**Product**
A small hand-crank music box: a decorated case with a lid, and a pinned-drum movement that plays one tune while the handle is turned.

**Who it is for**
- Gift shops and online sellers whose customers want a personal present.
- The buyer opens the lid, watches the movement and sets the tempo by hand. No batteries.

**Music**
- The first tune is supplied: 64 quavers, with chords, using all the natural notes from C5 to C7 (523 to 2,093 Hz).
- It lasts at least 10 seconds at three handle turns a second, then repeats without a stop.
- Each note is within 25 cents of pitch.
- Later tunes on the same notes should need little new tooling.

**Use and misuse**
- Played in the hand or standing on a table.
- Under 2 N at the handle.
- The handle survives a 20 N push from above, below or the side.
- Turning backward, or holding the movement still while cranking, does no lasting harm.
- The lid opens clear of the movement, stays open unaided and cannot get lost.
- Indoor use, 10 to 40 °C.
- Life: 5,000 playings.

**Size and mass**
- With the lid shut and the handle fitted in any position, it fits a 100 x 65 x 50 mm gift carton.
- Under 70 g, to keep postage low.

**Personal lettering**
- Names and ornament on the case change from order to order without new tooling.

**Business**
- 100,000 a year.
- A low-priced gift; cost matters a great deal.
- Processes and suppliers are open.

The designer's answer:

## What the tune and the hand ask for

C5 to C7 in natural notes is 15 pitches. D6, E6 and B6 also repeat four quavers apart, and a pin that meets a ringing tooth buzzes. I give those three a second tooth, so the comb has 18. Low C keeps one such repeat on a single tooth and may buzz there; a second tooth for it, or the buyer's leave to move the note, has to be settled before release.

Three load cases matter:
- **Playing:** the drum needs about 2.6 N mm at its peak, an estimate to be tested.
- **A 20 N push on the handle:** this sizes the wire, its bearings and their posts.
- **Backward or blocked cranking:** 20 N at a 10.5 mm crank is 210 N mm. Through 36:1, even at one third efficiency, that is 2,500 N mm at the drum. Something must slip first.

## Main choices

| Choice | Taken | Weighed against it | Why that loses |
|---|---|---|---|
| Crank to drum | Worm and 36-tooth wheel | Direct crank; spur gears | Direct, a 10 s tune means one slow turn in 10 s, which no hand keeps even. Spur gears need two pairs of about 5.5:1 for 30:1 |
| Overload | Saw-tooth ratchet with sprung pawls | Friction disc | A disc slips alike both ways: set to carry the tune, it also forces the pins backward into the comb |
| Drum | Steel strip with lanced pins | Tube with inserted pins | 54 pins x 100,000 is 5.4 million insertions a year |
| Bedplate | ABS | Die-cast zinc | The deck alone, about 2.4 cm³, goes from 2.6 to 16 g; with its posts the box passes 70 g |
| Case | Laser-cut plywood | Moulded shell | The laser can burn each order's lettering as it cuts; a shell needs a mould and a separate marking step |
| Lid | Its own tabs, turning in the side walls | Sliding lid; metal hinges | A sliding lid can get lost; hinges add pieces and screws |

## Fitting drum, comb and crank into a palm-sized case

The drum lies front to back, the comb flat on its left, and the worm shaft crosses just behind the drum, over its wheel, and leaves through the right wall. The bedplate is 49 x 42 mm. With 4 mm panels and room around it, the case is 64 x 52 mm and 38 mm high, or 41.4 mm over the hinge ears and 49.4 mm with its feet.

Flat on a table, the case would leave 7 mm under the knob, too little for a fingertip. Each side wall therefore runs down 8 mm at its two corners as feet, and the knob's circle runs from 15.0 to 41.7 mm above the table. It also reaches 3.4 mm behind the rear wall, which counts toward the carton.

## Getting a clean pluck

The pins end on a 7.2 mm radius. The tips' lower edge stands 2.5 mm above the drum's axis and 6.54 mm to its side, so a pin lifts it √(7.2² − 6.54²) − 2.5 = 0.5 mm before it slips off.

Teeth are 0.5 mm wide at 0.9 mm pitch, 15.8 mm in all. The 20 mm drum has 17 mm free between its end collars.

A plain tooth's pitch rises in step with its thickness. At the bass neck, 0.23 mm thick, an error of 0.01 mm is about 75 cents. Stamping or milling alone cannot hold 25 cents, so each tooth has a weight under its tip that is ground until it rings true.

Moulded parts cannot hold the 0.2 mm overlap of pin and tip either. The comb's 3.6 mm holes round 2.9 mm screws let it slide 0.35 mm each way before it is clamped.

## Driving the drum without harming it

The wheel carries two spring arms whose pawls press into 24 saw teeth on the drum's rear cap. The pawls are moulded 0.3 mm deeper than they can seat, which keeps them engaged. I estimate slip at 10 to 17 N mm forward and about 2 N mm backward, to be tested. At 17 N mm the wheel's teeth carry 17 / 4.5 = 3.8 N.

The drum turns on a fixed axle at the rear and an adjustable pivot screw in front. Turning the screw back 60 degrees from contact gives 0.5 x 60/360 = 0.08 mm of end play, and a nut locks it.

## Surviving a push on the handle

The knob's outer end is 29.2 mm outside the right post. With 20 N there, the 2.4 mm wire sees 584 N mm, or 430 MPa. At the near end of the worm the moment is about 360 N mm. On the bare 1.9 mm root that is 535 MPa, the worst place. Drawn C45 yields at roughly 600 MPa.

The right bearing takes about 40 N, and its post is sized for 45 N. A brace ties its post to the nearest floor screw. An upward push loads the bridge over the bearings, so that is glass-filled nylon.

## Pieces and processes

| Piece | Material | Process | What it asks of the shape |
|---|---|---|---|
| Six panels | 4 mm plywood | Laser cut; floor countersunk | Square through cuts, 0.1 mm glue gap |
| Bedplate | ABS | Moulded, drum bores drilled | Draft, cored feet, open bearing slots |
| Bridge | PA6-GF30 | Moulded | Straight pull |
| Two drum caps, worm wheel | Acetal | Moulded | Teeth, key and pawls that draw along the axis |
| Comb | C45 steel | Blanked, relieved, slit, hardened, ground | Thick flat heel, 0.4 mm slits |
| Drum | DC01 strip, 0.3 mm, nickel plated | Progressive die | Butt seam; another tune changes only the pin punches |
| Crank | C45 wire, nickel plated | Rolled, swaged, bent | 3 mm bends |
| Knob | Brass, nickel plated | Turned | Bored from one end |
| Pivot screw | C10C steel, zinc plated | Headed, thread rolled | No undercut |

Bought: the 2.5 x 10 mm axle pin, M3 thin nut, E-clip, and three floor, two comb and two bridge screws.

## Finishing the movement before the case closes

1. Press the axle into the bedplate and slip on the wheel. Press both caps over the drum, lower it in, push it onto the axle, then set and lock the pivot screw.
2. Lay the comb on its seat, slide it to its tracks and depth, and clamp it.
3. Fit the knob and clip to the crank. Lay the crank in its slots, screw down the bridge and play the tune.
4. Thread the right wall over the knob and round both bends; its 6.2 mm hole passes the 5.7 mm knob. Glue in the floor and screw it to the bedplate.
5. Glue on the other walls, trapping the lid's tabs dry.

## Check against the brief

| Target | Verdict |
|---|---|
| Carton 100 x 65 x 50 mm | Met: 85.9 x 55.4 x 49.4 mm, crank in its worst position, with 0.6 mm to spare in height |
| Under 70 g | Met: 55 g |
| Tune of 10 s or more, repeating | Met: 36 turns, 12 s |
| 25 cents | To be tested; rests on grinding every tooth |
| Later tunes | Met: new pin punches, same comb |
| Under 2 N at the handle | Met by estimate: below 0.2 N, as the pawls slip by 17 / (36 x 1/3 x 10.5) = 0.13 N |
| 20 N push | Wire met by calculation, but with little to spare: 535 MPa at worst against about 600, a yield to which the drawn wire must be ordered; the bridge screws' hold in ABS, and the ABS stop at the shaft's inner end, are to be tested |
| Backward or blocked | To be tested |
| Lid | Met: opens 141 degrees and rests on the rear wall, its centre 15 mm behind the hinge; captive |
| Hand or table | Met in the hand. Met on a table by estimate: the feet leave 7 + 8 = 15 mm under the knob, for a fingertip about 12 mm thick; to be tried with large fingers |
| 10 to 40 °C | To be tested. At 40 °C the ABS between drum and comb grows about 0.04 mm, and the shortest pins may sound softly |
| 5,000 playings | To be tested. The top tooth reaches an estimated 410 MPa against an endurance limit near 450 |
| Lettering | Met: burnt in by laser |
| Low cost | Not costed; the comb, tuned tooth by tooth, is likely the dearest piece. At 100,000 a year that is 1.8 million teeth, so grinding time and price must be quoted first |

Two trade-offs remain. The glued case cannot be opened to repair the movement, though the comb screws can be reached through the lid. And the treble teeth have little stress to spare: if one breaks in the life test, their 0.5 mm lift has to be cut.

design.py (build123d, millimetres) builds the pieces and their assembly, and ends with product, the parts list, where each made piece names the folder of its shop programs. Its other words: bodies: what moves as one, the first standing still; joins: how the copies of a body hold; joints: a tree, each at 0 in the pose drawn; holds_by: the pair that keeps a setting, or hand, or load; stops: copies that meet at the end of a range; couples: gears, screws, belts and cables; followers: pushed along until they touch; plucks: bent aside at the tip; order: each copy with the way it comes from, and how far; show: about six seconds of the product at work; teeth: the notes of a comb; set: formed after fitting; along: threaded on before the wire is fixed; limbs: a latch, tab or flap that bends as part of its piece; yearly: how many are made in a year; spec: the ratings, loads, sizes and flows of such a product; tolerances: datums, sizes and fits that matter, by piece.

FILE: design.py
"""Hand-crank music box: a finger-jointed plywood case round a worm-driven 18-note movement."""
from math import acos, atan, cos, degrees, pi, radians, sin, sqrt, tan

from build123d import *


# Case
PLY, WIDTH, DEPTH, HEIGHT, GLUE_GAP = 4, 64, 52, 38, 0.1
FINGER, FINGER_PITCH, FIRST_FINGER, FINGERS = 3.6, 8.2, 6, 4
FINGER_HEIGHTS = [FIRST_FINGER + k * FINGER_PITCH for k in range(FINGERS)]
TAB, TAB_PITCH, TABS = 9.4, 13, 4
HINGE_Y, HINGE_Z, EAR_R = 16.4, HEIGHT - PLY / 2, 5.4
SIDE_TABS, HINGE_TAB, HINGE_HOLE = 3, 3, 5.5
CRANK_HOLE = 6.2  # passes the knob, so that the movement is finished and played before it is cased
FOOT_W, FOOT_H = 7, 8  # the side walls' feet make room for a fingertip between knob and table
# All other heights count from the floor's underside, which stands FOOT_H above the table
LID_WIDTH, LID_TAIL = 55.4, 4.4
LID_OPEN = 180 - 2 * degrees(atan(PLY / 2 / (DEPTH / 2 - PLY - HINGE_Y)))  # the lid leans on the rear wall
MOUNTS = [(-16.5, -13.5), (-16.5, 15), (23, 7)]  # floor screws
MOUNT_HOLE, MOUNT_SINK, MOUNT_SUNK = 2.4, 4.4, 0.2

# Drive: a single-start right-hand worm over the wheel
MODULE, WHEEL_TEETH, PRESSURE_ANGLE, DEDENDUM, BACKLASH = 0.25, 36, 20, 0.3, 0.08
WIRE, WORM_D, WORM_TAPER = 2.4, 3, 30  # the rolled thread stands proud of the wire
LEAD, WHEEL_R, WORM_R = pi * MODULE, MODULE * WHEEL_TEETH / 2, WORM_D / 2 - MODULE
SHAFT_X, SHAFT_Y, SHAFT_Z, SHAFT_PLAY = -8.2, 16, 20.3, 0.1
DRUM_X, DRUM_Y, DRUM_Z = 11.4, 1, SHAFT_Z - WORM_R - WHEEL_R

# Crank and knob, from the wire's inner end
CLIP_AT, CLIP_GROOVE, CLIP_SLOT, CLIP_D, CLIP_T = 4.1, 1.5, 0.45, 4, 0.4  # DIN 6799 size 1.5
WORM_MID, WORM_TURNS = DRUM_X - SHAFT_X, range(-7, 4)
WORM_FROM, WORM_L = WORM_MID + WORM_TURNS.start * LEAD, len(WORM_TURNS) * LEAD
ARM_AT, THROW, BEND_R = 44.5, 10.5, 3
STOP_AT, STOP_T, STOP_W, STOP_SPAN = 53.1, 0.5, 1.2, 3.8
KNOB_AT, KNOB_L, KNOB_D, EDGE_BREAK = 53.9, 8.2, 5.7, 0.2
FLARE_AT, FLARE_T, FLARE_D = 60.8, 0.4, 3.1
KNOB_BORE, KNOB_RECESS, KNOB_RECESS_L = 2.6, 4, 1.5

# Drum and caps, rearward from the middle of the drum
DRUM_D, DRUM_L, PIN_H, PIN_W = 13.2, 20, 0.6, 0.45
SHELL, PIN_BEND, BEND_K = 0.3, 0.15, 0.38
SEAM_ANGLE, SEAM_GAP = 200, 0.04
PIN_ROOT, PIN_FLAT = PIN_BEND + SHELL / 2, PIN_H - PIN_BEND + pi / 2 * (PIN_BEND + BEND_K * SHELL)  # a pin before it is bent up
COLLAR_D, COLLAR_L, INDEX_ANGLE, INDEX_W, INDEX_H, INDEX_L = 14.8, 1.5, 230, 1, 0.25, 0.7
RATCHET_D, RATCHET_T, RATCHET_W, RATCHET_H, RATCHET_TEETH = 15.4, 0.8, 2, 0.6, 24
RATCHET_FACE = 62  # slope of the driving faces: the pawls slip only in a jam
SOCKET_GRIP, KEY_W, KEY_H, KEY_NOSE, KEY_PLAY = 0.08, 2, 0.6, 0.4, 0.1
CAP_WEB, HUB_D, LEAD_IN, BLEND = 1.2, 4.2, 0.3, 0.4

# Axle, wheel and pivot, rearward from the middle of the case
AXLE_D, AXLE_L, AXLE_GRIP = 2.5, 10, 0.04  # ISO 2338 pin, pressed into the rear lug
RUNNING_PLAY, END_PLAY = 0.06, 0.03  # on the diameter, and as set at each of the three thrust faces
WHEEL_AT, WHEEL_L, GEAR_FACE, GEAR_RIM, BAR_W, BAR_T = 12.5, 5.1, 3.5, 1, 4.2, 1.3
PAWL_R, PAWL_W, PAWL_T, PAWL_INSET, PAWL_ARC = 6.9, 1.4, 0.8, 0.1, 124.4
PAWL_H = 0.8  # drawn 0.3 into the ratchet: that preload keeps the pawls seated under the tune
PIVOT_THREAD, PIVOT_PITCH, NUT_FLATS, NUT_T = 3, 0.5, 5.5, 1.5  # M3 with an ISO 4035 nut
PIVOT_L, PIVOT_PIN_L, PIVOT_EDGE, PIVOT_SLOT, PIVOT_SLOT_L = 11.2, 2.3, 0.3, 0.5, 0.9
PIVOT_BORE, PIVOT_SEAT = 2, 2.6
AXLE_BORE, PIVOT_PIN = AXLE_D + RUNNING_PLAY, PIVOT_BORE - RUNNING_PLAY
PIVOT_CONE = (PIVOT_THREAD - PIVOT_PIN) / 2
PIVOT_AT = DRUM_Y + (PIVOT_SEAT - PIVOT_PIN - DRUM_L) / 2 - CAP_WEB - END_PLAY

# Tune, bass to treble: each tooth's MIDI note, its thickness at the weight once tuned, and the quavers at which it sounds
TUNE = [(72, 0.64, [0, 12, 20, 30, 34, 40, 56]), (74, 0.57, [36, 48, 54]), (76, 0.50, [2, 8, 24, 46, 58]),
        (77, 0.50, [16, 22, 32, 50]), (79, 0.44, [6, 14, 26, 42, 52, 60]), (81, 0.39, [4, 18, 32, 38, 44]),
        (83, 0.35, [10, 28, 50]), (84, 0.35, [0, 16, 42, 51, 56]), (86, 0.31, [48]), (86, 0.35, [43, 52]),
        (88, 0.32, [40, 54]), (88, 0.37, [44]), (89, 0.39, [36, 46]), (91, 0.36, [10, 24]), (93, 0.33, [11, 20]),
        (95, 0.31, [8]), (95, 0.39, [12]), (96, 0.46, [4, 14])]
QUAVERS, REST = 64, 2  # quavers to a drum turn, and from the seam to the first note
HERTZ, WEIGHT_T = [440 * 2 ** ((note - 69) / 12) for note, _, _ in TUNE], [thick for _, thick, _ in TUNE]

# Comb, from the middle of its tips
TRACK, SLIT, BASS_SLIT, SLIT_STEP, HEEL_T = 0.9, 0.4, 19.2, 0.55, 1.1
TIP_T, BASS_ROOT, ROOT_STEP, NECK_AT, RUN_OUT, RELIEF_R = 0.25, 0.315, 0.003, 0.4, 1, 3.5  # NECK_AT is a share of the tooth's length
STEEL_RING = 820e3  # a plain tooth rings at STEEL_RING x thickness / length squared
TRACKS = [TRACK * ((len(TUNE) - 1) / 2 - k) for k in range(len(TUNE))]
PINS = [(REST + quaver, track) for track, (_, _, quavers) in zip(TRACKS, TUNE) for quaver in quavers]
SLITS = [BASS_SLIT - k * SLIT_STEP for k in range(len(TUNE) + 1)]  # the outer two take the sheared edges off the end teeth
TOOTH_L = [(a + b) / 2 for a, b in zip(SLITS, SLITS[1:])]
# A neck is as thin as a plain tooth of its note; a thicker root makes the bass stiff and loud, and the weight brings it back to pitch
NECK_T = [hertz * length**2 / STEEL_RING for hertz, length in zip(HERTZ, TOOTH_L)]
ROOT_T = [BASS_ROOT - k * ROOT_STEP for k in range(len(TUNE))]
TIP_RISE, PLUCK = 2.5, 0.2  # the tips' height over the drum's axis, and their overlap with the pins
COMB_X, COMB_TOP = DRUM_X - sqrt((DRUM_D / 2 + PIN_H - PLUCK) ** 2 - TIP_RISE**2), DRUM_Z + TIP_RISE + TIP_T
COMB_Z, COMB_SIDE = COMB_TOP - HEEL_T, TRACKS[0] + SLIT
SEAT_MID, SEAT_SLANT, SCREW_SPAN = Vector(-18.4, -1.3), 120, 8
COMB_HOLE = 3.6  # wide of its screw: the comb is slid to its tracks and its depth of pluck, then clamped
COMB_HOLES = [SEAT_MID + Vector(side * SCREW_SPAN / 2, 0).rotate(Axis.Z, SEAT_SLANT) for side in (1, -1)]
COMB_OUTLINE = [(0, COMB_SIDE), (0, -COMB_SIDE),  # x, y and a corner radius
                (-11.6, -COMB_SIDE, 0.6), (-11.6, -12, 1), (-19, -12, 1.5), (-27, COMB_SIDE, 2)]

# Bedplate
DRAFT, BOSS_DRAFT, CORE_TAPER, WALL, RIB = 0.6, 1.5, 0.2, 1.6, 1.2
POST_X, POST_SPAN, POST_W, POST_L, POST_CORNER = 10.6, 24.8, 3.4, 9.2, 1.5
POSTS = [POST_X - POST_SPAN / 2, POST_X + POST_SPAN / 2]
BEARING = WIRE + SHAFT_PLAY
POST_TOP = SHAFT_Z + BEARING / 2
END_X, END_T, END_W, END_NOSE, END_TOP, WEB_T, WEB_TOP = -11.5, 1.5, 4.2, 3.2, 21.5, 1.4, 17.7
CHEEK_W, CHEEK_L, FIN_L, FIN_TOP, BACK_TOP = 0.8, 4.4, 3.1, 18.5, 15
BED_LEFT, BED_RIGHT, BED_FRONT, BED_REAR, BED_CORNER, RIM_H = -23, 26, -21, 21, 3, 3.5
WINDOW, WINDOW_X, CORE_W, CORE_L, CORE_TOP = (25, 21), 6.5, 1.4, 5, 10.5
BRACE_L, BRACE_TOP = 20, 10.5
LUG_D, FRONT_LUG_AT, FRONT_LUG_T = 8, -18.6, 6
REAR_LUG_AT, REAR_LUG_T = WHEEL_AT + WHEEL_L + END_PLAY, 2.8
SEAT_L, SEAT_RIB, SEAT_CORNER, SEAT_BOSS, SEAT_PILOT, SEAT_PILOT_L = 18.2, 2, 0.8, 6, 2.4, 10.5
MOUNT_BOSS, MOUNT_BOSS_H, MOUNT_PILOT = 4.6, 7, 1.7

# Bridge, from its middle
BRIDGE_T, BRIDGE_LAND, BRIDGE_EDGE, RAMP = 1.7, 1.1, 0.3, 30
BRIDGE_SCREWS = [(side * 12.2, -side * 2.8) for side in (-1, 1)]
BRIDGE_HOLE, BRIDGE_PILOT, BRIDGE_PILOT_L, WORM_ROOM = 1.6, 1.1, 4.5, 0.2
NOTCH_L, NOTCH_R, FRONT_NOTCH, REAR_NOTCH = 16.2, 0.7, 3, 0.9
POCKET_L, POCKET_W, POCKET_H, POCKET_RIM = 3.6, 3.5, 0.6, 0.7

UP = (Align.CENTER, Align.CENTER, Align.MIN)
DOWN = (Align.CENTER, Align.CENTER, Align.MAX)


def polar(radius, angle):
    return radius * cos(radians(angle)), radius * sin(radians(angle))


def circles_at(part, z):
    return part.edges().filter_by(GeomType.CIRCLE).filter_by_position(Axis.Z, z - 0.01, z + 0.01)


def make_floor():
    with BuildPart() as floor:
        with BuildSketch():
            Rectangle(WIDTH - 2 * PLY, DEPTH - 2 * PLY)
            with GridLocations(TAB_PITCH, 0, TABS, 1):
                Rectangle(TAB, DEPTH)
            with GridLocations(0, TAB_PITCH, 1, SIDE_TABS):
                Rectangle(WIDTH, TAB)
        extrude(amount=PLY)
        with Locations([Location((x, y, 0), (180, 0, 0)) for x, y in MOUNTS]):
            CounterSinkHole(MOUNT_HOLE / 2, MOUNT_SINK / 2, counter_sink_angle=90)
    return floor.part


def long_wall(height):
    with BuildPart() as wall:
        with BuildSketch():
            Rectangle(WIDTH - 2 * PLY, height, align=(Align.CENTER, Align.MIN))
            with Locations([(0, z) for z in FINGER_HEIGHTS]):
                Rectangle(WIDTH, FINGER)
            with GridLocations(TAB_PITCH, 0, TABS, 1):
                Rectangle(TAB + GLUE_GAP, 2 * PLY, mode=Mode.SUBTRACT)
        extrude(amount=PLY)
    return wall.part


def make_front_wall():
    return long_wall(HEIGHT - PLY)


def make_rear_wall():
    return long_wall(HEIGHT)


def make_left_wall():
    with BuildPart() as wall:
        with BuildSketch():
            Rectangle(DEPTH, HEIGHT, align=(Align.CENTER, Align.MIN))
            with GridLocations(DEPTH - FOOT_W, 0, 2, 1):
                Rectangle(FOOT_W, 2 * FOOT_H)
            with Locations((HINGE_Y, HINGE_Z)):
                Circle(EAR_R)
                Circle(HINGE_HOLE / 2, mode=Mode.SUBTRACT)
            with Locations([(side * DEPTH / 2, z) for side in (-1, 1) for z in FINGER_HEIGHTS]):
                Rectangle(2 * PLY, FINGER + GLUE_GAP, mode=Mode.SUBTRACT)
            with GridLocations(TAB_PITCH, 0, SIDE_TABS, 1):
                Rectangle(TAB + GLUE_GAP, 2 * PLY, mode=Mode.SUBTRACT)
        extrude(amount=PLY)
    return wall.part


def make_right_wall():
    with BuildPart() as wall:
        add(make_left_wall())
        with Locations((SHAFT_Y, SHAFT_Z)):
            Hole(CRANK_HOLE / 2)
    return wall.part


def make_lid():
    with BuildPart() as lid:
        with BuildSketch():
            with Locations((0, LID_TAIL)):
                Rectangle(LID_WIDTH, DEPTH / 2 + HINGE_Y + LID_TAIL, align=(Align.CENTER, Align.MAX))
            Rectangle(WIDTH, HINGE_TAB)
        extrude(amount=PLY / 2, both=True)
    return lid.part


def tower(x, y, length, width, top, corner=EDGE_BREAK, turn=0):
    """A drafted upright of the bedplate; its sizes hold at its top, whose height counts from the floor's underside."""
    grow = (top - PLY) * tan(radians(DRAFT))
    with BuildPart() as upright:
        with BuildSketch(), Locations((x, y)):
            RectangleRounded(length + 2 * grow, width + 2 * grow, corner + grow, rotation=turn)
        extrude(amount=top - PLY, taper=DRAFT)
    return upright.part


def lug(front, thickness):
    """A round-topped upright on the drum's axis; its thickness holds where the hub or the nut bears."""
    at_top = thickness - (2 * LUG_D + HUB_D) * tan(radians(DRAFT))
    with BuildPart() as upright:
        add(tower(DRUM_X, front + thickness / 2, LUG_D - BLEND, at_top, DRUM_Z + LUG_D))
        with BuildSketch(Plane.XZ), Locations((DRUM_X, 0)):
            SlotCenterToCenter(2 * (DRUM_Z - PLY), LUG_D, rotation=90)
        extrude(amount=DEPTH, both=True, mode=Mode.INTERSECT)
    return upright.part


def underside_hollows():
    """What is cored out of the bedplate from below: the thick feet, and the floor screws' pilot holes."""
    with BuildPart() as hollows:
        add([tower(x, SHAFT_Y, CORE_W, CORE_L, CORE_TOP, BLEND) for x in POSTS])
        add(tower(DRUM_X, FRONT_LUG_AT + FRONT_LUG_T / 2, CORE_L, FRONT_LUG_T - 2 * WALL, CORE_TOP, BLEND))
        with Locations(MOUNTS):
            Cone(MOUNT_PILOT / 2, (MOUNT_PILOT - CORE_TAPER) / 2, MOUNT_BOSS_H, align=UP)
    return hollows.part


def bedplate_moulding():
    left, right = POSTS
    comb = Vector(COMB_X, DRUM_Y)
    seats, seat_mid = [comb + hole for hole in COMB_HOLES], comb + SEAT_MID
    with BuildPart() as bed:
        # Rimmed frame
        with BuildSketch() as outline, Locations((BED_LEFT, BED_FRONT)):
            RectangleRounded(BED_RIGHT - BED_LEFT, BED_REAR - BED_FRONT, BED_CORNER, align=Align.MIN)
        extrude(amount=RIM_H, taper=BOSS_DRAFT)
        with BuildSketch(Plane.XY.offset(WALL)):
            offset(outline.sketch, -WALL)
        extrude(amount=RIM_H, mode=Mode.SUBTRACT)
        # Shaft posts, with a cheek and a fin inside the right one
        for x in POSTS:
            add(tower(x, SHAFT_Y, POST_W, POST_L, POST_TOP, POST_CORNER))
        add(tower(right - POST_W / 2, SHAFT_Y, 2 * CHEEK_W, CHEEK_L, POST_TOP))
        add(tower(right - POST_W / 2, SHAFT_Y, 2 * FIN_L, RIB, FIN_TOP))
        # A brace ties that post to its floor screw against a push on the crank
        add(tower(right - BLEND, SHAFT_Y - BRACE_L / 2, RIB, BRACE_L, BRACE_TOP))
        # End stop, tied to the left post by a web
        add(tower(END_X + END_T / 2, SHAFT_Y, END_T, END_W, END_TOP))
        add(tower(END_X + END_NOSE - RIB, SHAFT_Y, 2 * RIB, RIB, END_TOP))
        add(tower((END_X + left) / 2, SHAFT_Y - RIB, left - END_X - END_T, WEB_T, WEB_TOP))
        # Back wall and drum lugs
        add(tower(POST_X, REAR_LUG_AT + REAR_LUG_T / 2, POST_SPAN, WALL, BACK_TOP))
        add([lug(FRONT_LUG_AT, FRONT_LUG_T), lug(REAR_LUG_AT, REAR_LUG_T)])
        # Comb seat and mounting bosses
        add(tower(seat_mid.X, seat_mid.Y, SEAT_L, SEAT_RIB, COMB_Z, SEAT_CORNER, SEAT_SLANT))
        for places, across, high in ((seats, SEAT_BOSS, COMB_Z - PLY), (MOUNTS, MOUNT_BOSS, MOUNT_BOSS_H)):
            with Locations(places):
                Cone(across / 2 + high * tan(radians(BOSS_DRAFT)), across / 2, high, align=UP)
        deck = bed.faces().filter_by(Plane.XY).filter_by_position(Axis.Z, WALL / 2, RIM_H - RIB)[0]
        fillet([edge for foot in deck.inner_wires() for edge in foot.edges()], BLEND)
        # Window under comb and drum
        with BuildSketch(), Locations((WINDOW_X, 0)):
            RectangleRounded(*WINDOW, BED_CORNER)
        extrude(amount=WALL, mode=Mode.SUBTRACT)
        add(underside_hollows(), mode=Mode.SUBTRACT)
        # Bearing slots
        with BuildSketch(Plane.YZ.offset(POST_X)), Locations((SHAFT_Y, POST_TOP - PLY)):
            SlotCenterToCenter(BEARING, BEARING, rotation=90)
        extrude(amount=POST_SPAN / 2 + POST_W, both=True, mode=Mode.SUBTRACT)
        # Pilot holes for the self-tapping screws
        with Locations([(POST_X + x, SHAFT_Y + y, POST_TOP - PLY) for x, y in BRIDGE_SCREWS]):
            Hole(BRIDGE_PILOT / 2, BRIDGE_PILOT_L)
        with Locations([(seat.X, seat.Y, COMB_Z - PLY) for seat in seats]):
            Cone((SEAT_PILOT - CORE_TAPER) / 2, SEAT_PILOT / 2, SEAT_PILOT_L, align=DOWN, mode=Mode.SUBTRACT)
    return bed.part


def make_bedplate():
    with BuildPart() as bed:
        add(bedplate_moulding())
        with Locations(Location((DRUM_X, 0, DRUM_Z - PLY), (-90, 0, 0))):  # reamed at the rear, tapped in front
            Cylinder((AXLE_D - AXLE_GRIP) / 2, BED_REAR, align=UP, mode=Mode.SUBTRACT)
            Cylinder(PIVOT_THREAD / 2, -BED_FRONT, align=DOWN, mode=Mode.SUBTRACT)
    return bed.part


def make_bridge():
    end, edge = (POST_SPAN + POST_W) / 2, POST_L / 2
    pocket = Vector(end - POCKET_RIM - POCKET_L / 2, edge - POCKET_RIM - POCKET_W / 2)
    with BuildPart() as plate:  # the front notch clears the ratchet
        with BuildSketch():
            RectangleRounded(2 * end, POST_L, POST_CORNER)
            for y, deep in ((-edge, FRONT_NOTCH), (edge, REAR_NOTCH)):
                with Locations((0, y)):
                    RectangleRounded(NOTCH_L, 2 * deep, NOTCH_R, mode=Mode.SUBTRACT)
        extrude(amount=BRIDGE_T)
        fillet(plate.edges().group_by(Axis.Z)[-1], BRIDGE_EDGE)
    with BuildPart() as bridge:
        add(plate.part)
        # Two corner pockets that ramp up toward the middle
        with BuildSketch(Plane.XY.offset(BRIDGE_T)), Locations(pocket, -pocket):
            RectangleRounded(POCKET_L, POCKET_W, BLEND)
        extrude(amount=-POCKET_H, mode=Mode.SUBTRACT)
        with BuildSketch(Plane.XZ), Locations((0, BRIDGE_T - POCKET_H / 2)):
            Trapezoid(2 * (pocket.X + POCKET_H / tan(radians(RAMP))) - POCKET_L + BLEND, POCKET_H, RAMP)
        extrude(amount=edge, both=True)
        add(plate.part, mode=Mode.INTERSECT)
        # The front ears thin toward the notch
        with BuildSketch(Plane.XZ.offset(edge - FRONT_NOTCH)):
            Trapezoid(POST_SPAN - POST_W, BRIDGE_T - BRIDGE_LAND, RAMP, align=(Align.CENTER, Align.MIN))
        extrude(amount=FRONT_NOTCH, mode=Mode.SUBTRACT)
        # Screw recesses in the other two corners
        with BuildSketch(Plane.XY.offset(BRIDGE_LAND)), Locations((-end, edge), (end, -edge)):
            RectangleRounded(2 * POST_W, 2 * POST_W, POST_CORNER)
        extrude(amount=BRIDGE_T, mode=Mode.SUBTRACT)
        with Locations(BRIDGE_SCREWS):
            Hole(BRIDGE_HOLE / 2)
        # Hollow over the worm
        with Locations((SHAFT_X + WORM_FROM + WORM_L / 2 - POST_X, 0, SHAFT_Z - POST_TOP)):
            Cylinder(WORM_D / 2 + WORM_ROOM, WORM_L + 2 * LEAD, rotation=(0, 90, 0), mode=Mode.SUBTRACT)
    return bridge.part


def make_comb():
    with BuildPart() as comb:
        with BuildSketch() as blank:
            Polygon([corner[:2] for corner in COMB_OUTLINE])
            for x, y, radius in COMB_OUTLINE[2:]:
                fillet(blank.vertices().sort_by_distance((x, y, 0))[0], radius)
            with Locations(COMB_HOLES):
                Circle(COMB_HOLE / 2, mode=Mode.SUBTRACT)
        extrude(amount=HEEL_T)
        # Each tooth is relieved from below: a thin tip, a weight that is ground until it rings true, and a tapered spring
        for y, length, weight_t, neck_t, root_t in zip(TRACKS, TOOTH_L, WEIGHT_T, NECK_T, ROOT_T):
            tip, neck, root = (Vector(-x, HEEL_T - t - RELIEF_R) for x, t in ((0, TIP_T), (NECK_AT * length, neck_t), (length - RUN_OUT, root_t)))
            with BuildSketch(Plane.XZ.offset(-y)):
                with Locations(tip):
                    Circle(RELIEF_R)
                Rectangle(2 * NECK_AT * length, 2 * (HEEL_T - weight_t))
                SlotCenterPoint((neck + root) / 2, root, 2 * RELIEF_R)
        extrude(amount=TRACK / 2, both=True, mode=Mode.SUBTRACT)
        with BuildSketch():
            for k, length in enumerate(SLITS):
                with Locations((0, TRACKS[0] + TRACK / 2 - k * TRACK)):
                    Rectangle(2 * length, SLIT)
        extrude(amount=HEEL_T, mode=Mode.SUBTRACT)
    return comb.part

def make_drum():
    skin, tip = DRUM_D / 2, DRUM_D / 2 + PIN_H - PIN_W / 2
    with BuildPart() as window:
        with BuildSketch(Plane.YZ.offset(skin)), Locations((0, -PIN_ROOT)):
            SlotOverall(2 * PIN_FLAT, PIN_W, rotation=90)
            Rectangle(2 * PIN_W, PIN_FLAT, align=(Align.CENTER, Align.MAX), mode=Mode.SUBTRACT)
        extrude(amount=2 * SHELL, both=True)
    with BuildPart() as pin:
        with BuildLine(Plane.XZ):
            bend = JernArc((skin - SHELL / 2, -PIN_ROOT), (0, 1), PIN_ROOT, -90)
            Line(bend @ 1, (tip, 0))
        with BuildSketch(Plane.XY.offset(-PIN_ROOT)), Locations((skin - SHELL / 2, 0)):
            Rectangle(SHELL, PIN_W)
        sweep()
        with Locations((tip, 0)):
            Cylinder(PIN_W / 2, SHELL)
    # Tongues on odd quavers are cut the other way, clear of their neighbours
    places = [Pos(Z=z) * Rot(Z=SEAM_ANGLE - 360 * beat / QUAVERS) * Rot(X=180 * beat) for beat, z in PINS]
    with BuildPart() as drum:
        Cylinder(skin, DRUM_L)
        Hole(skin - SHELL)
        with Locations((0, 0, DRUM_L / 2)), PolarLocations(skin, 1, SEAM_ANGLE):  # the seam, and a notch for the cap's key
            Box(skin, SEAM_GAP, DRUM_L, align=DOWN, mode=Mode.SUBTRACT)
            Box(skin, KEY_W + KEY_PLAY, COLLAR_L + KEY_PLAY, align=DOWN, mode=Mode.SUBTRACT)
        with Locations(places):
            add(window.part, mode=Mode.SUBTRACT)
            add(pin.part)
    return drum.part


def socket(web):
    """What both caps share: a web with a hub, and a collar that is pressed over the drum's end and shuts its seam."""
    with BuildPart() as cap:
        Cylinder(COLLAR_D / 2, web, align=DOWN)
        with BuildSketch():
            Circle(COLLAR_D / 2)
            Circle((DRUM_D - SOCKET_GRIP) / 2, mode=Mode.SUBTRACT)
            Circle(HUB_D / 2)
        extrude(amount=COLLAR_L)
        chamfer(circles_at(cap, COLLAR_L).sort_by(SortBy.RADIUS)[1], EDGE_BREAK)
        fillet(circles_at(cap, 0).sort_by(SortBy.RADIUS)[0], BLEND)
    return cap.part


def make_front_cap():
    with BuildPart() as cap:
        add(socket(CAP_WEB))
        with Locations(Location((0, 0, -CAP_WEB), (180, 0, 0))):
            CounterSinkHole(PIVOT_BORE / 2, PIVOT_SEAT / 2, counter_sink_angle=90)
    return cap.part


def saw_tooth(height, radius, width):
    """One tooth of the face ratchet: its driving face rises from the x axis, and its ramp falls toward +y."""
    with BuildPart() as tooth:
        with BuildSketch(Plane.YZ):
            Polygon((0, 0), (pi * RATCHET_D / RATCHET_TEETH, 0), (height / tan(radians(RATCHET_FACE)), height))
        extrude(amount=RATCHET_D)
        Cylinder(radius, RATCHET_D, mode=Mode.INTERSECT)
        Hole(radius - width)
    return tooth.part


def make_ratchet_cap():
    tooth = saw_tooth(RATCHET_H, RATCHET_D / 2, RATCHET_W)
    with BuildPart() as key:  # its chamfers find the notch before the collar grips
        with BuildSketch(Plane.YZ.offset(DRUM_D / 2 - KEY_H)) as section:
            Rectangle(KEY_W, COLLAR_L, align=(Align.CENTER, Align.MAX))
            chamfer(section.vertices().group_by(Axis.Y)[0], KEY_NOSE)
        extrude(amount=KEY_H + LEAD_IN)
    with BuildPart() as cap:
        add(socket(RATCHET_T), rotation=(180, 0, 0))
        add(key.part, rotation=(0, 0, SEAM_ANGLE))
        Cylinder(RATCHET_D / 2, RATCHET_T, align=UP)
        Cylinder(HUB_D / 2, WHEEL_AT - END_PLAY - DRUM_Y - DRUM_L / 2, align=UP)
        fillet(circles_at(cap, RATCHET_T).sort_by(SortBy.RADIUS)[0], BLEND)
        Hole(AXLE_BORE / 2)
        with PolarLocations(COLLAR_D / 2, 1, INDEX_ANGLE):  # index rib
            Box(2 * INDEX_H, INDEX_W, INDEX_L, align=DOWN)
        with Locations((0, 0, RATCHET_T)), PolarLocations(0, RATCHET_TEETH):
            add(tooth)
    return cap.part


def flank(radius, side):
    """A point on the involute flank of the wheel's tooth that lies on the x axis."""
    pressure = radians(PRESSURE_ANGLE)
    roll = acos(min(1, WHEEL_R * cos(pressure) / radius))
    return polar(radius, side * (90 / WHEEL_TEETH + degrees(tan(pressure) - pressure - tan(roll) + roll)))


def make_worm_wheel():
    radii = (WHEEL_R - DEDENDUM, WHEEL_R, WHEEL_R + MODULE)
    pawl = saw_tooth(PAWL_H, PAWL_R - PAWL_INSET, PAWL_W - 2 * PAWL_INSET)
    with BuildLine() as tooth:
        one, other = (ThreePointArc([flank(r, side) for r in radii]) for side in (-1, 1))
        Line(one @ 1, other @ 1)
        Line(other @ 0, (one @ 0).rotate(Axis.Z, 360 / WHEEL_TEETH))
    with BuildPart() as wheel:
        # Two curved spring arms on a cross bar; their pawls drive the drum, and slip backward or in a jam
        with BuildSketch():
            Circle(PAWL_R)
            Circle(PAWL_R - PAWL_W, mode=Mode.SUBTRACT)
            with PolarLocations(0, 2):
                Polygon((0, 0), polar(2 * PAWL_R, PAWL_ARC), (-2 * PAWL_R, 0), mode=Mode.SUBTRACT)
            Rectangle(RATCHET_D, BAR_W)
            Circle(PAWL_R, mode=Mode.INTERSECT)
        extrude(amount=PAWL_T)
        Box(2 * (PAWL_R - PAWL_W), BAR_W, BAR_T, align=UP)
        with PolarLocations(0, 2, PAWL_ARC):
            add(pawl, rotation=(180, 0, 0))
        # Gear, cored between rim and hub; its teeth are straight, not slanted to the lead, so that they draw
        with BuildSketch(Plane.XY.offset(BAR_T)):
            with PolarLocations(0, WHEEL_TEETH):
                add(tooth.edges())
            make_face()
        extrude(amount=GEAR_FACE)
        with Locations((0, 0, BAR_T + CAP_WEB)):
            Cylinder(radii[0] - GEAR_RIM, GEAR_FACE, align=UP, mode=Mode.SUBTRACT)
        Cylinder(HUB_D / 2, WHEEL_L, align=UP)
        fillet(circles_at(wheel, BAR_T + CAP_WEB), BLEND)
        Hole(AXLE_BORE / 2)
    return wheel.part


def make_pivot_screw():
    with BuildPart() as screw:
        Cylinder(PIVOT_THREAD / 2, PIVOT_L, align=DOWN)
        chamfer(circles_at(screw, -PIVOT_L), PIVOT_EDGE)
        chamfer(circles_at(screw, 0), PIVOT_CONE)  # the cone takes the drum's thrust
        Cylinder(PIVOT_PIN / 2, PIVOT_PIN_L, align=UP)
        chamfer(circles_at(screw, PIVOT_PIN_L), LEAD_IN)
        with Locations((0, 0, -PIVOT_L)):
            Box(2 * PIVOT_THREAD, PIVOT_SLOT, PIVOT_SLOT_L, align=UP, mode=Mode.SUBTRACT)
    return screw.part


def crank_wire(reach):
    with BuildPart() as wire:
        with BuildLine(Plane.XZ):
            FilletPolyline((0, 0), (ARM_AT, 0), (ARM_AT, THROW), (reach, THROW), radius=BEND_R)
        with BuildSketch(Plane.YZ):
            Circle(WIRE / 2)
        sweep()
    return wire.part


def make_crank():
    root, over = WORM_R - DEDENDUM, WORM_R + DEDENDUM
    narrow, wide = (LEAD / 4 + BACKLASH / 2 + side * DEDENDUM * tan(radians(PRESSURE_ANGLE)) for side in (-1, 1))
    with BuildPart() as turn:
        with BuildLine():
            Helix(LEAD, LEAD, WORM_R)
        with BuildSketch(Plane.XZ):
            Polygon((root, -narrow), (over, -wide), (over, wide), (root, narrow))
        sweep(is_frenet=True)
    with BuildPart() as crank:
        add(crank_wire(FLARE_AT))
        chamfer(crank.edges().sort_by(Axis.X)[0], EDGE_BREAK)
        # Rolled clip groove and worm
        with BuildSketch(), Locations((CLIP_AT, CLIP_GROOVE / 2)):
            Rectangle(CLIP_SLOT, WIRE, align=Align.MIN)
        revolve(axis=Axis.X, mode=Mode.SUBTRACT)
        with BuildSketch(), Locations((WORM_FROM, WIRE / 2)):
            Trapezoid(WORM_L, (WORM_D - WIRE) / 2, WORM_TAPER, align=Align.MIN)
        revolve(axis=Axis.X)
        for k in WORM_TURNS:
            with Locations((WORM_MID + k * LEAD, 0, 0)):
                add(turn.part, rotation=(0, 90, 0), mode=Mode.SUBTRACT)
        with BuildSketch(Plane.YZ.offset(STOP_AT)), Locations((0, THROW)):  # two swaged ears
            SlotOverall(STOP_SPAN, STOP_W, rotation=90)
        extrude(amount=STOP_T)
        with BuildSketch(Plane.YZ.offset(FLARE_AT)), Locations((0, THROW)):  # the end is spun over inside the knob
            Circle(FLARE_D / 2)
        extrude(amount=FLARE_T)
    return crank.part


def make_knob():
    with BuildPart() as knob:
        Cylinder(KNOB_D / 2, KNOB_L, align=UP)
        chamfer(knob.edges().filter_by(GeomType.CIRCLE), EDGE_BREAK)
        with Locations((0, 0, KNOB_L)):
            CounterBoreHole(KNOB_BORE / 2, KNOB_RECESS / 2, KNOB_RECESS_L)
    return knob.part


def make_screw(d, length, sunk=False):
    """A bought cross-head self-tapping screw, with a pan or a countersunk head."""
    head = [(d / 2, -d / 2), (d, 0)] if sunk else [(d / 2, 0), (0.95 * d, 0), (0.95 * d, 0.83 * d)]
    top, point = head[-1][1], (1.2 if sunk else 0.8) * d
    with BuildPart() as screw:
        with BuildSketch(Plane.XZ):
            Polygon((0, -length), (0.1 * d, -length), (d / 2, point - length), *head, (0, top))
        revolve()
        if not sunk:
            fillet(circles_at(screw, top), 0.4 * d)
        with BuildSketch(Plane.XZ, Plane.YZ), Locations((0, top - d / 4)):
            Trapezoid(d, d / 2, 55, rotation=180)
        extrude(amount=0.1 * d, both=True, mode=Mode.SUBTRACT)
    return screw.part


def make_lock_nut():
    with BuildPart() as nut:
        with BuildSketch():
            RegularPolygon(NUT_FLATS / 2, 6, major_radius=False)
            Circle(PIVOT_THREAD / 2, mode=Mode.SUBTRACT)
        extrude(amount=NUT_T)
    return nut.part


def make_e_clip():
    with BuildPart() as clip:
        with BuildSketch():
            Circle(CLIP_D / 2)
            Circle(CLIP_GROOVE / 2, mode=Mode.SUBTRACT)
            Rectangle(CLIP_D, 0.85 * CLIP_GROOVE, align=(Align.MIN, Align.CENTER), mode=Mode.SUBTRACT)
        extrude(amount=CLIP_T)
    return clip.part


def make_axle():
    with BuildPart() as axle:
        Cylinder(AXLE_D / 2, AXLE_L, align=UP)
        chamfer(axle.edges().filter_by(GeomType.CIRCLE), AXLE_D / 10)
    return axle.part


def on_drum(y):
    return Location((DRUM_X, y, FOOT_H + DRUM_Z), (-90, 0, 0))


if __name__ == "__main__":
    floor_screw, comb_screw, bridge_screw = make_screw(2, 10, sunk=True), make_screw(2.9, 9.5), make_screw(1.4, 5)
    assembly = Compound(children=[
        Location((0, 0, FOOT_H)) * make_floor(),  # Floor-1
        Location((0, PLY - DEPTH / 2, FOOT_H), (90, 0, 0)) * make_front_wall(),  # Front wall-1
        Location((0, DEPTH / 2, FOOT_H), (90, 0, 0)) * make_rear_wall(),  # Rear wall-1
        Location((-WIDTH / 2, 0, FOOT_H), (90, 90, 0)) * make_left_wall(),  # Left wall-1
        Location((WIDTH / 2 - PLY, 0, FOOT_H), (90, 90, 0)) * make_right_wall(),  # Right wall-1
        Location((0, HINGE_Y, FOOT_H + HINGE_Z), (-LID_OPEN, 0, 0)) * make_lid(),  # Lid-1
        Location((0, 0, FOOT_H + PLY)) * make_bedplate(),  # Bedplate-1
        Location((POST_X, SHAFT_Y, FOOT_H + POST_TOP)) * make_bridge(),  # Bridge-1
        Location((COMB_X, DRUM_Y, FOOT_H + COMB_Z)) * make_comb(),  # Comb-1
        on_drum(DRUM_Y) * make_drum(),  # Drum-1
        on_drum(DRUM_Y - DRUM_L / 2) * make_front_cap(),  # Front cap-1
        on_drum(DRUM_Y + DRUM_L / 2) * make_ratchet_cap(),  # Ratchet cap-1
        on_drum(WHEEL_AT) * make_worm_wheel(),  # Worm wheel-1
        on_drum(REAR_LUG_AT + REAR_LUG_T - AXLE_L) * make_axle(),  # Axle-1
        on_drum(PIVOT_AT) * make_pivot_screw(),  # Pivot screw-1
        on_drum(FRONT_LUG_AT - NUT_T) * make_lock_nut(),  # Lock nut-1
        Location((SHAFT_X, SHAFT_Y, FOOT_H + SHAFT_Z)) * make_crank(),  # Crank-1
        Location((SHAFT_X + CLIP_AT, SHAFT_Y, FOOT_H + SHAFT_Z), (90, 90, 0)) * make_e_clip(),  # E-clip-1
        Location((SHAFT_X + KNOB_AT, SHAFT_Y, FOOT_H + SHAFT_Z + THROW), (0, 90, 0)) * make_knob(),  # Knob-1
        *[Location((x, y, FOOT_H + MOUNT_SUNK), (180, 0, 0)) * floor_screw for x, y in MOUNTS],  # Floor screw
        *[Location(hole + (COMB_X, DRUM_Y, FOOT_H + COMB_TOP)) * comb_screw for hole in COMB_HOLES],  # Comb screw
        *[Location((POST_X + x, SHAFT_Y + y, FOOT_H + POST_TOP + BRIDGE_LAND)) * bridge_screw for x, y in BRIDGE_SCREWS],  # Bridge screw
    ])

ABOVE, BELOW, FRONT, REAR, LEFT, RIGHT = [0, 0, 1], [0, 0, -1], [0, -1, 0], [0, 1, 0], [-1, 0, 0], [1, 0, 0]
ROOT_X, ROOT_Y = polar(PAWL_R - PAWL_W / 2, 26)  # where a spring arm leaves the cross bar
STAIN, GREY = "oak", "#a6a69c plastic"
product = {
    "name": "Hand-crank music box",
    "yearly": 100000,
    "pieces": {
        "Floor": {"folder": "floor", "material": "plywood", "finish": STAIN},
        "Front wall": {"folder": "front_wall", "material": "plywood", "finish": STAIN},
        "Rear wall": {"folder": "rear_wall", "material": "plywood", "finish": STAIN},
        "Left wall": {"folder": "left_wall", "material": "plywood", "finish": STAIN},
        "Right wall": {"folder": "right_wall", "material": "plywood", "finish": STAIN},
        "Lid": {"folder": "lid", "material": "plywood", "finish": STAIN},
        "Bedplate": {"folder": "bedplate", "material": "ABS", "finish": GREY,
                     "threads": [{"male": False, "d": PIVOT_THREAD, "pitch": PIVOT_PITCH,
                                  "from": [DRUM_X, FRONT_LUG_AT, DRUM_Z - PLY],
                                  "to": [DRUM_X, FRONT_LUG_AT + FRONT_LUG_T, DRUM_Z - PLY]}]},
        "Bridge": {"folder": "bridge", "material": "PA6-GF30", "finish": GREY},
        "Comb": {"folder": "comb", "material": "steel C45", "finish": "steel"},
        "Drum": {"folder": "drum", "material": "steel DC01", "finish": "nickel"},
        "Front cap": {"folder": "front_cap", "material": "acetal (POM)", "finish": GREY},
        "Ratchet cap": {"folder": "ratchet_cap", "material": "acetal (POM)", "finish": GREY},
        "Worm wheel": {"folder": "worm_wheel", "material": "acetal (POM)", "finish": GREY},
        "Pivot screw": {"folder": "pivot_screw", "material": "cold-heading steel C10C", "finish": "zinc steel",
                        "threads": [{"male": True, "d": PIVOT_THREAD, "pitch": PIVOT_PITCH,
                                     "from": [0, 0, -PIVOT_CONE], "to": [0, 0, -PIVOT_L]}]},
        "Crank": {"folder": "crank", "material": "steel C45", "finish": "nickel", "set": True},
        "Knob": {"folder": "knob", "material": "brass C360", "finish": "nickel"},
        "Lock nut": {"bought": "ISO4035 M3"},
        "E-clip": {"bought": "DIN6799 1.5", "finish": "nickel"},
        "Axle": {"bought": "ISO2338 2.5x10"},
        "Floor screw": {"bought": "countersunk thread-forming screw for plastics 2 x 10", "material": "steel", "finish": "zinc steel",
                        "grams": 0.2, "threads": [{"male": True, "d": 2, "pitch": -0.9, "from": [0, 0, -1], "to": [0, 0, -10]}]},
        "Comb screw": {"bought": "TAPPING 2.9x9.5"},
        "Bridge screw": {"bought": "TAPPING 1.4x5", "finish": "nickel"},
    },
    "bodies": {"case": ["Floor-1"], "lid": ["Lid-1"], "crank": ["Crank-1", "E-clip-1"], "knob": ["Knob-1"],
               "wheel": ["Worm wheel-1"], "drum": ["Drum-1", "Front cap-1", "Ratchet cap-1"]},
    "joins": [
        *[[f"{wall} wall-1", "Floor-1", "glue"] for wall in ("Front", "Rear", "Left", "Right")],
        *[[f"{wall} wall-1", f"{side} wall-1", "glue"] for wall in ("Front", "Rear") for side in ("Left", "Right")],
        ["Front cap-1", "Drum-1", "press"], ["Ratchet cap-1", "Drum-1", "press"], ["Axle-1", "Bedplate-1", "press"],
    ],
    "joints": [
        {"name": "lid", "type": "hinge", "on": "case", "moves": "lid", "at": [0, HINGE_Y, FOOT_H + HINGE_Z], "axis": RIGHT,
         "range": [0, LID_OPEN]},  # the play of its tabs lets it lean 3 degrees further
        {"name": "crank", "type": "hinge", "on": "case", "moves": "crank", "at": [POST_X, SHAFT_Y, FOOT_H + SHAFT_Z], "axis": LEFT,
         "holds_by": "hand"},  # off top dead centre, the knob swings down when let go
        {"name": "knob", "type": "hinge", "on": "crank", "moves": "knob",
         "at": [SHAFT_X + KNOB_AT, SHAFT_Y, FOOT_H + SHAFT_Z + THROW], "axis": RIGHT},
        # Wheel and ratchet cap each run on the fixed axle, the front cap on the pivot screw; these, the worm and the pawls are greased
        {"name": "wheel", "type": "hinge", "on": "case", "moves": "wheel", "at": [DRUM_X, SHAFT_Y, FOOT_H + DRUM_Z], "axis": REAR},
        {"name": "freewheel", "type": "hinge", "on": "wheel", "moves": "drum", "at": [DRUM_X, SHAFT_Y, FOOT_H + DRUM_Z], "axis": REAR,
         "holds_by": ["Worm wheel-1", "Ratchet cap-1"]},  # slips at 10 N mm or more forward, and at 2 backward
    ],
    "limbs": [{"name": name, "of": "Worm wheel-1", "box": [[-RATCHET_D, y0, -BAR_T], [RATCHET_D, y1, (PAWL_T + BAR_T) / 2]],
               "at": [DRUM_X + side * ROOT_X, WHEEL_AT + PAWL_T / 2, FOOT_H + DRUM_Z - side * ROOT_Y], "axis": [0, 0, -side], "range": [0, 6]}
              for name, side, y0, y1 in (("lower pawl", 1, ROOT_Y, RATCHET_D), ("upper pawl", -1, -RATCHET_D, -ROOT_Y))],
    "followers": [{"joint": name, "between": [name, "Ratchet cap-1"], "toward": -1} for name in ("lower pawl", "upper pawl")],
    "stops": [{"joint": "lid", "at": 0, "between": ["Lid-1", "Rear wall-1"]},
              {"joint": "lid", "at": LID_OPEN, "between": ["Lid-1", "Front wall-1"]}],
    "couples": [{"follows": "wheel", "drive": "crank", "ratio": 1 / WHEEL_TEETH, "between": ["Worm wheel-1", "Crank-1"]}],
    "plucks": [["Comb-1", "Drum-1"]],
    "teeth": [{"note_hz": round(hertz), "root": [COMB_X - length, DRUM_Y + y, FOOT_H + COMB_TOP - TIP_T / 2],
               "tip": [COMB_X, DRUM_Y + y, FOOT_H + COMB_TOP - TIP_T / 2]} for hertz, y, length in zip(HERTZ, TRACKS, TOOTH_L)],
    "order": [
        {"put": ["Bedplate-1"]},
        {"put": ["Axle-1"], "from": REAR, "travel": 12},
        {"put": ["Worm wheel-1"], "path": [[0, -7.5, 0], [0, 0, 25]]},
        {"group": "barrel", "steps": [
            {"put": ["Drum-1"]},
            {"put": ["Front cap-1"], "from": FRONT, "travel": 6},
            {"put": ["Ratchet cap-1"], "from": REAR, "travel": 6}]},
        {"put": ["@barrel"], "path": [[0, -2.2, 0], [0, 0, 25]]},
        {"put": ["Pivot screw-1"], "from": FRONT, "travel": 15},
        {"put": ["Lock nut-1"], "from": FRONT, "travel": 6},
        {"put": ["Comb-1"], "from": ABOVE, "travel": 15},
        {"put": ["Comb screw-1", "Comb screw-2"], "from": ABOVE, "travel": 20},
        {"group": "handle", "steps": [
            {"put": ["Knob-1"]},
            {"put": ["Crank-1"], "from": LEFT, "travel": 12},
            {"put": ["E-clip-1"], "from": FRONT, "travel": 10}]},
        {"put": ["@handle"], "from": ABOVE, "travel": 25},
        {"put": ["Bridge-1"], "from": ABOVE, "travel": 25},
        {"put": ["Bridge screw-1", "Bridge screw-2"], "from": ABOVE, "travel": 25},
        {"put": ["Right wall-1"], "along": "Crank-1"},  # over the knob and round both bends
        {"put": ["Floor-1"], "from": BELOW, "travel": 10},
        {"put": ["Floor screw-1", "Floor screw-2", "Floor screw-3"], "from": BELOW, "travel": 15},
        {"put": ["Front wall-1"], "from": FRONT, "travel": 10},
        {"put": ["Rear wall-1"], "from": REAR, "travel": 10},
        {"put": ["Lid-1"], "path": [[-5, 0, 0], [0, 0, 20]]},
        {"put": ["Left wall-1"], "from": LEFT, "travel": 10},
    ],
    "tolerances": {name: {"features": [{"at": [0, 0, z], "d": DRUM_D - SOCKET_GRIP, "size": [-0.08, 0.03]}]}
                   for name, z in (("Front cap", COLLAR_L / 2), ("Ratchet cap", -COLLAR_L / 2))},
    "show": [{"move": {"crank": 3600, "knob": 3600}, "seconds": 4, "steady": True},
             {"move": {"lid": LID_OPEN}, "seconds": 1}, {"move": {"lid": 0}, "seconds": 1}],
    "spec": {"grams": 55,
             "work": [{"drive": "crank", "by": "finger", "out": "wheel", "travel": 360 / WHEEL_TEETH, "newtons": 5}],
             "loads": [{"joint": "crank", "newtons": 2}, {"joint": "wheel", "newton_metres": 0.005},
                       {"on": "Knob-1", "newtons": 20}]},
}
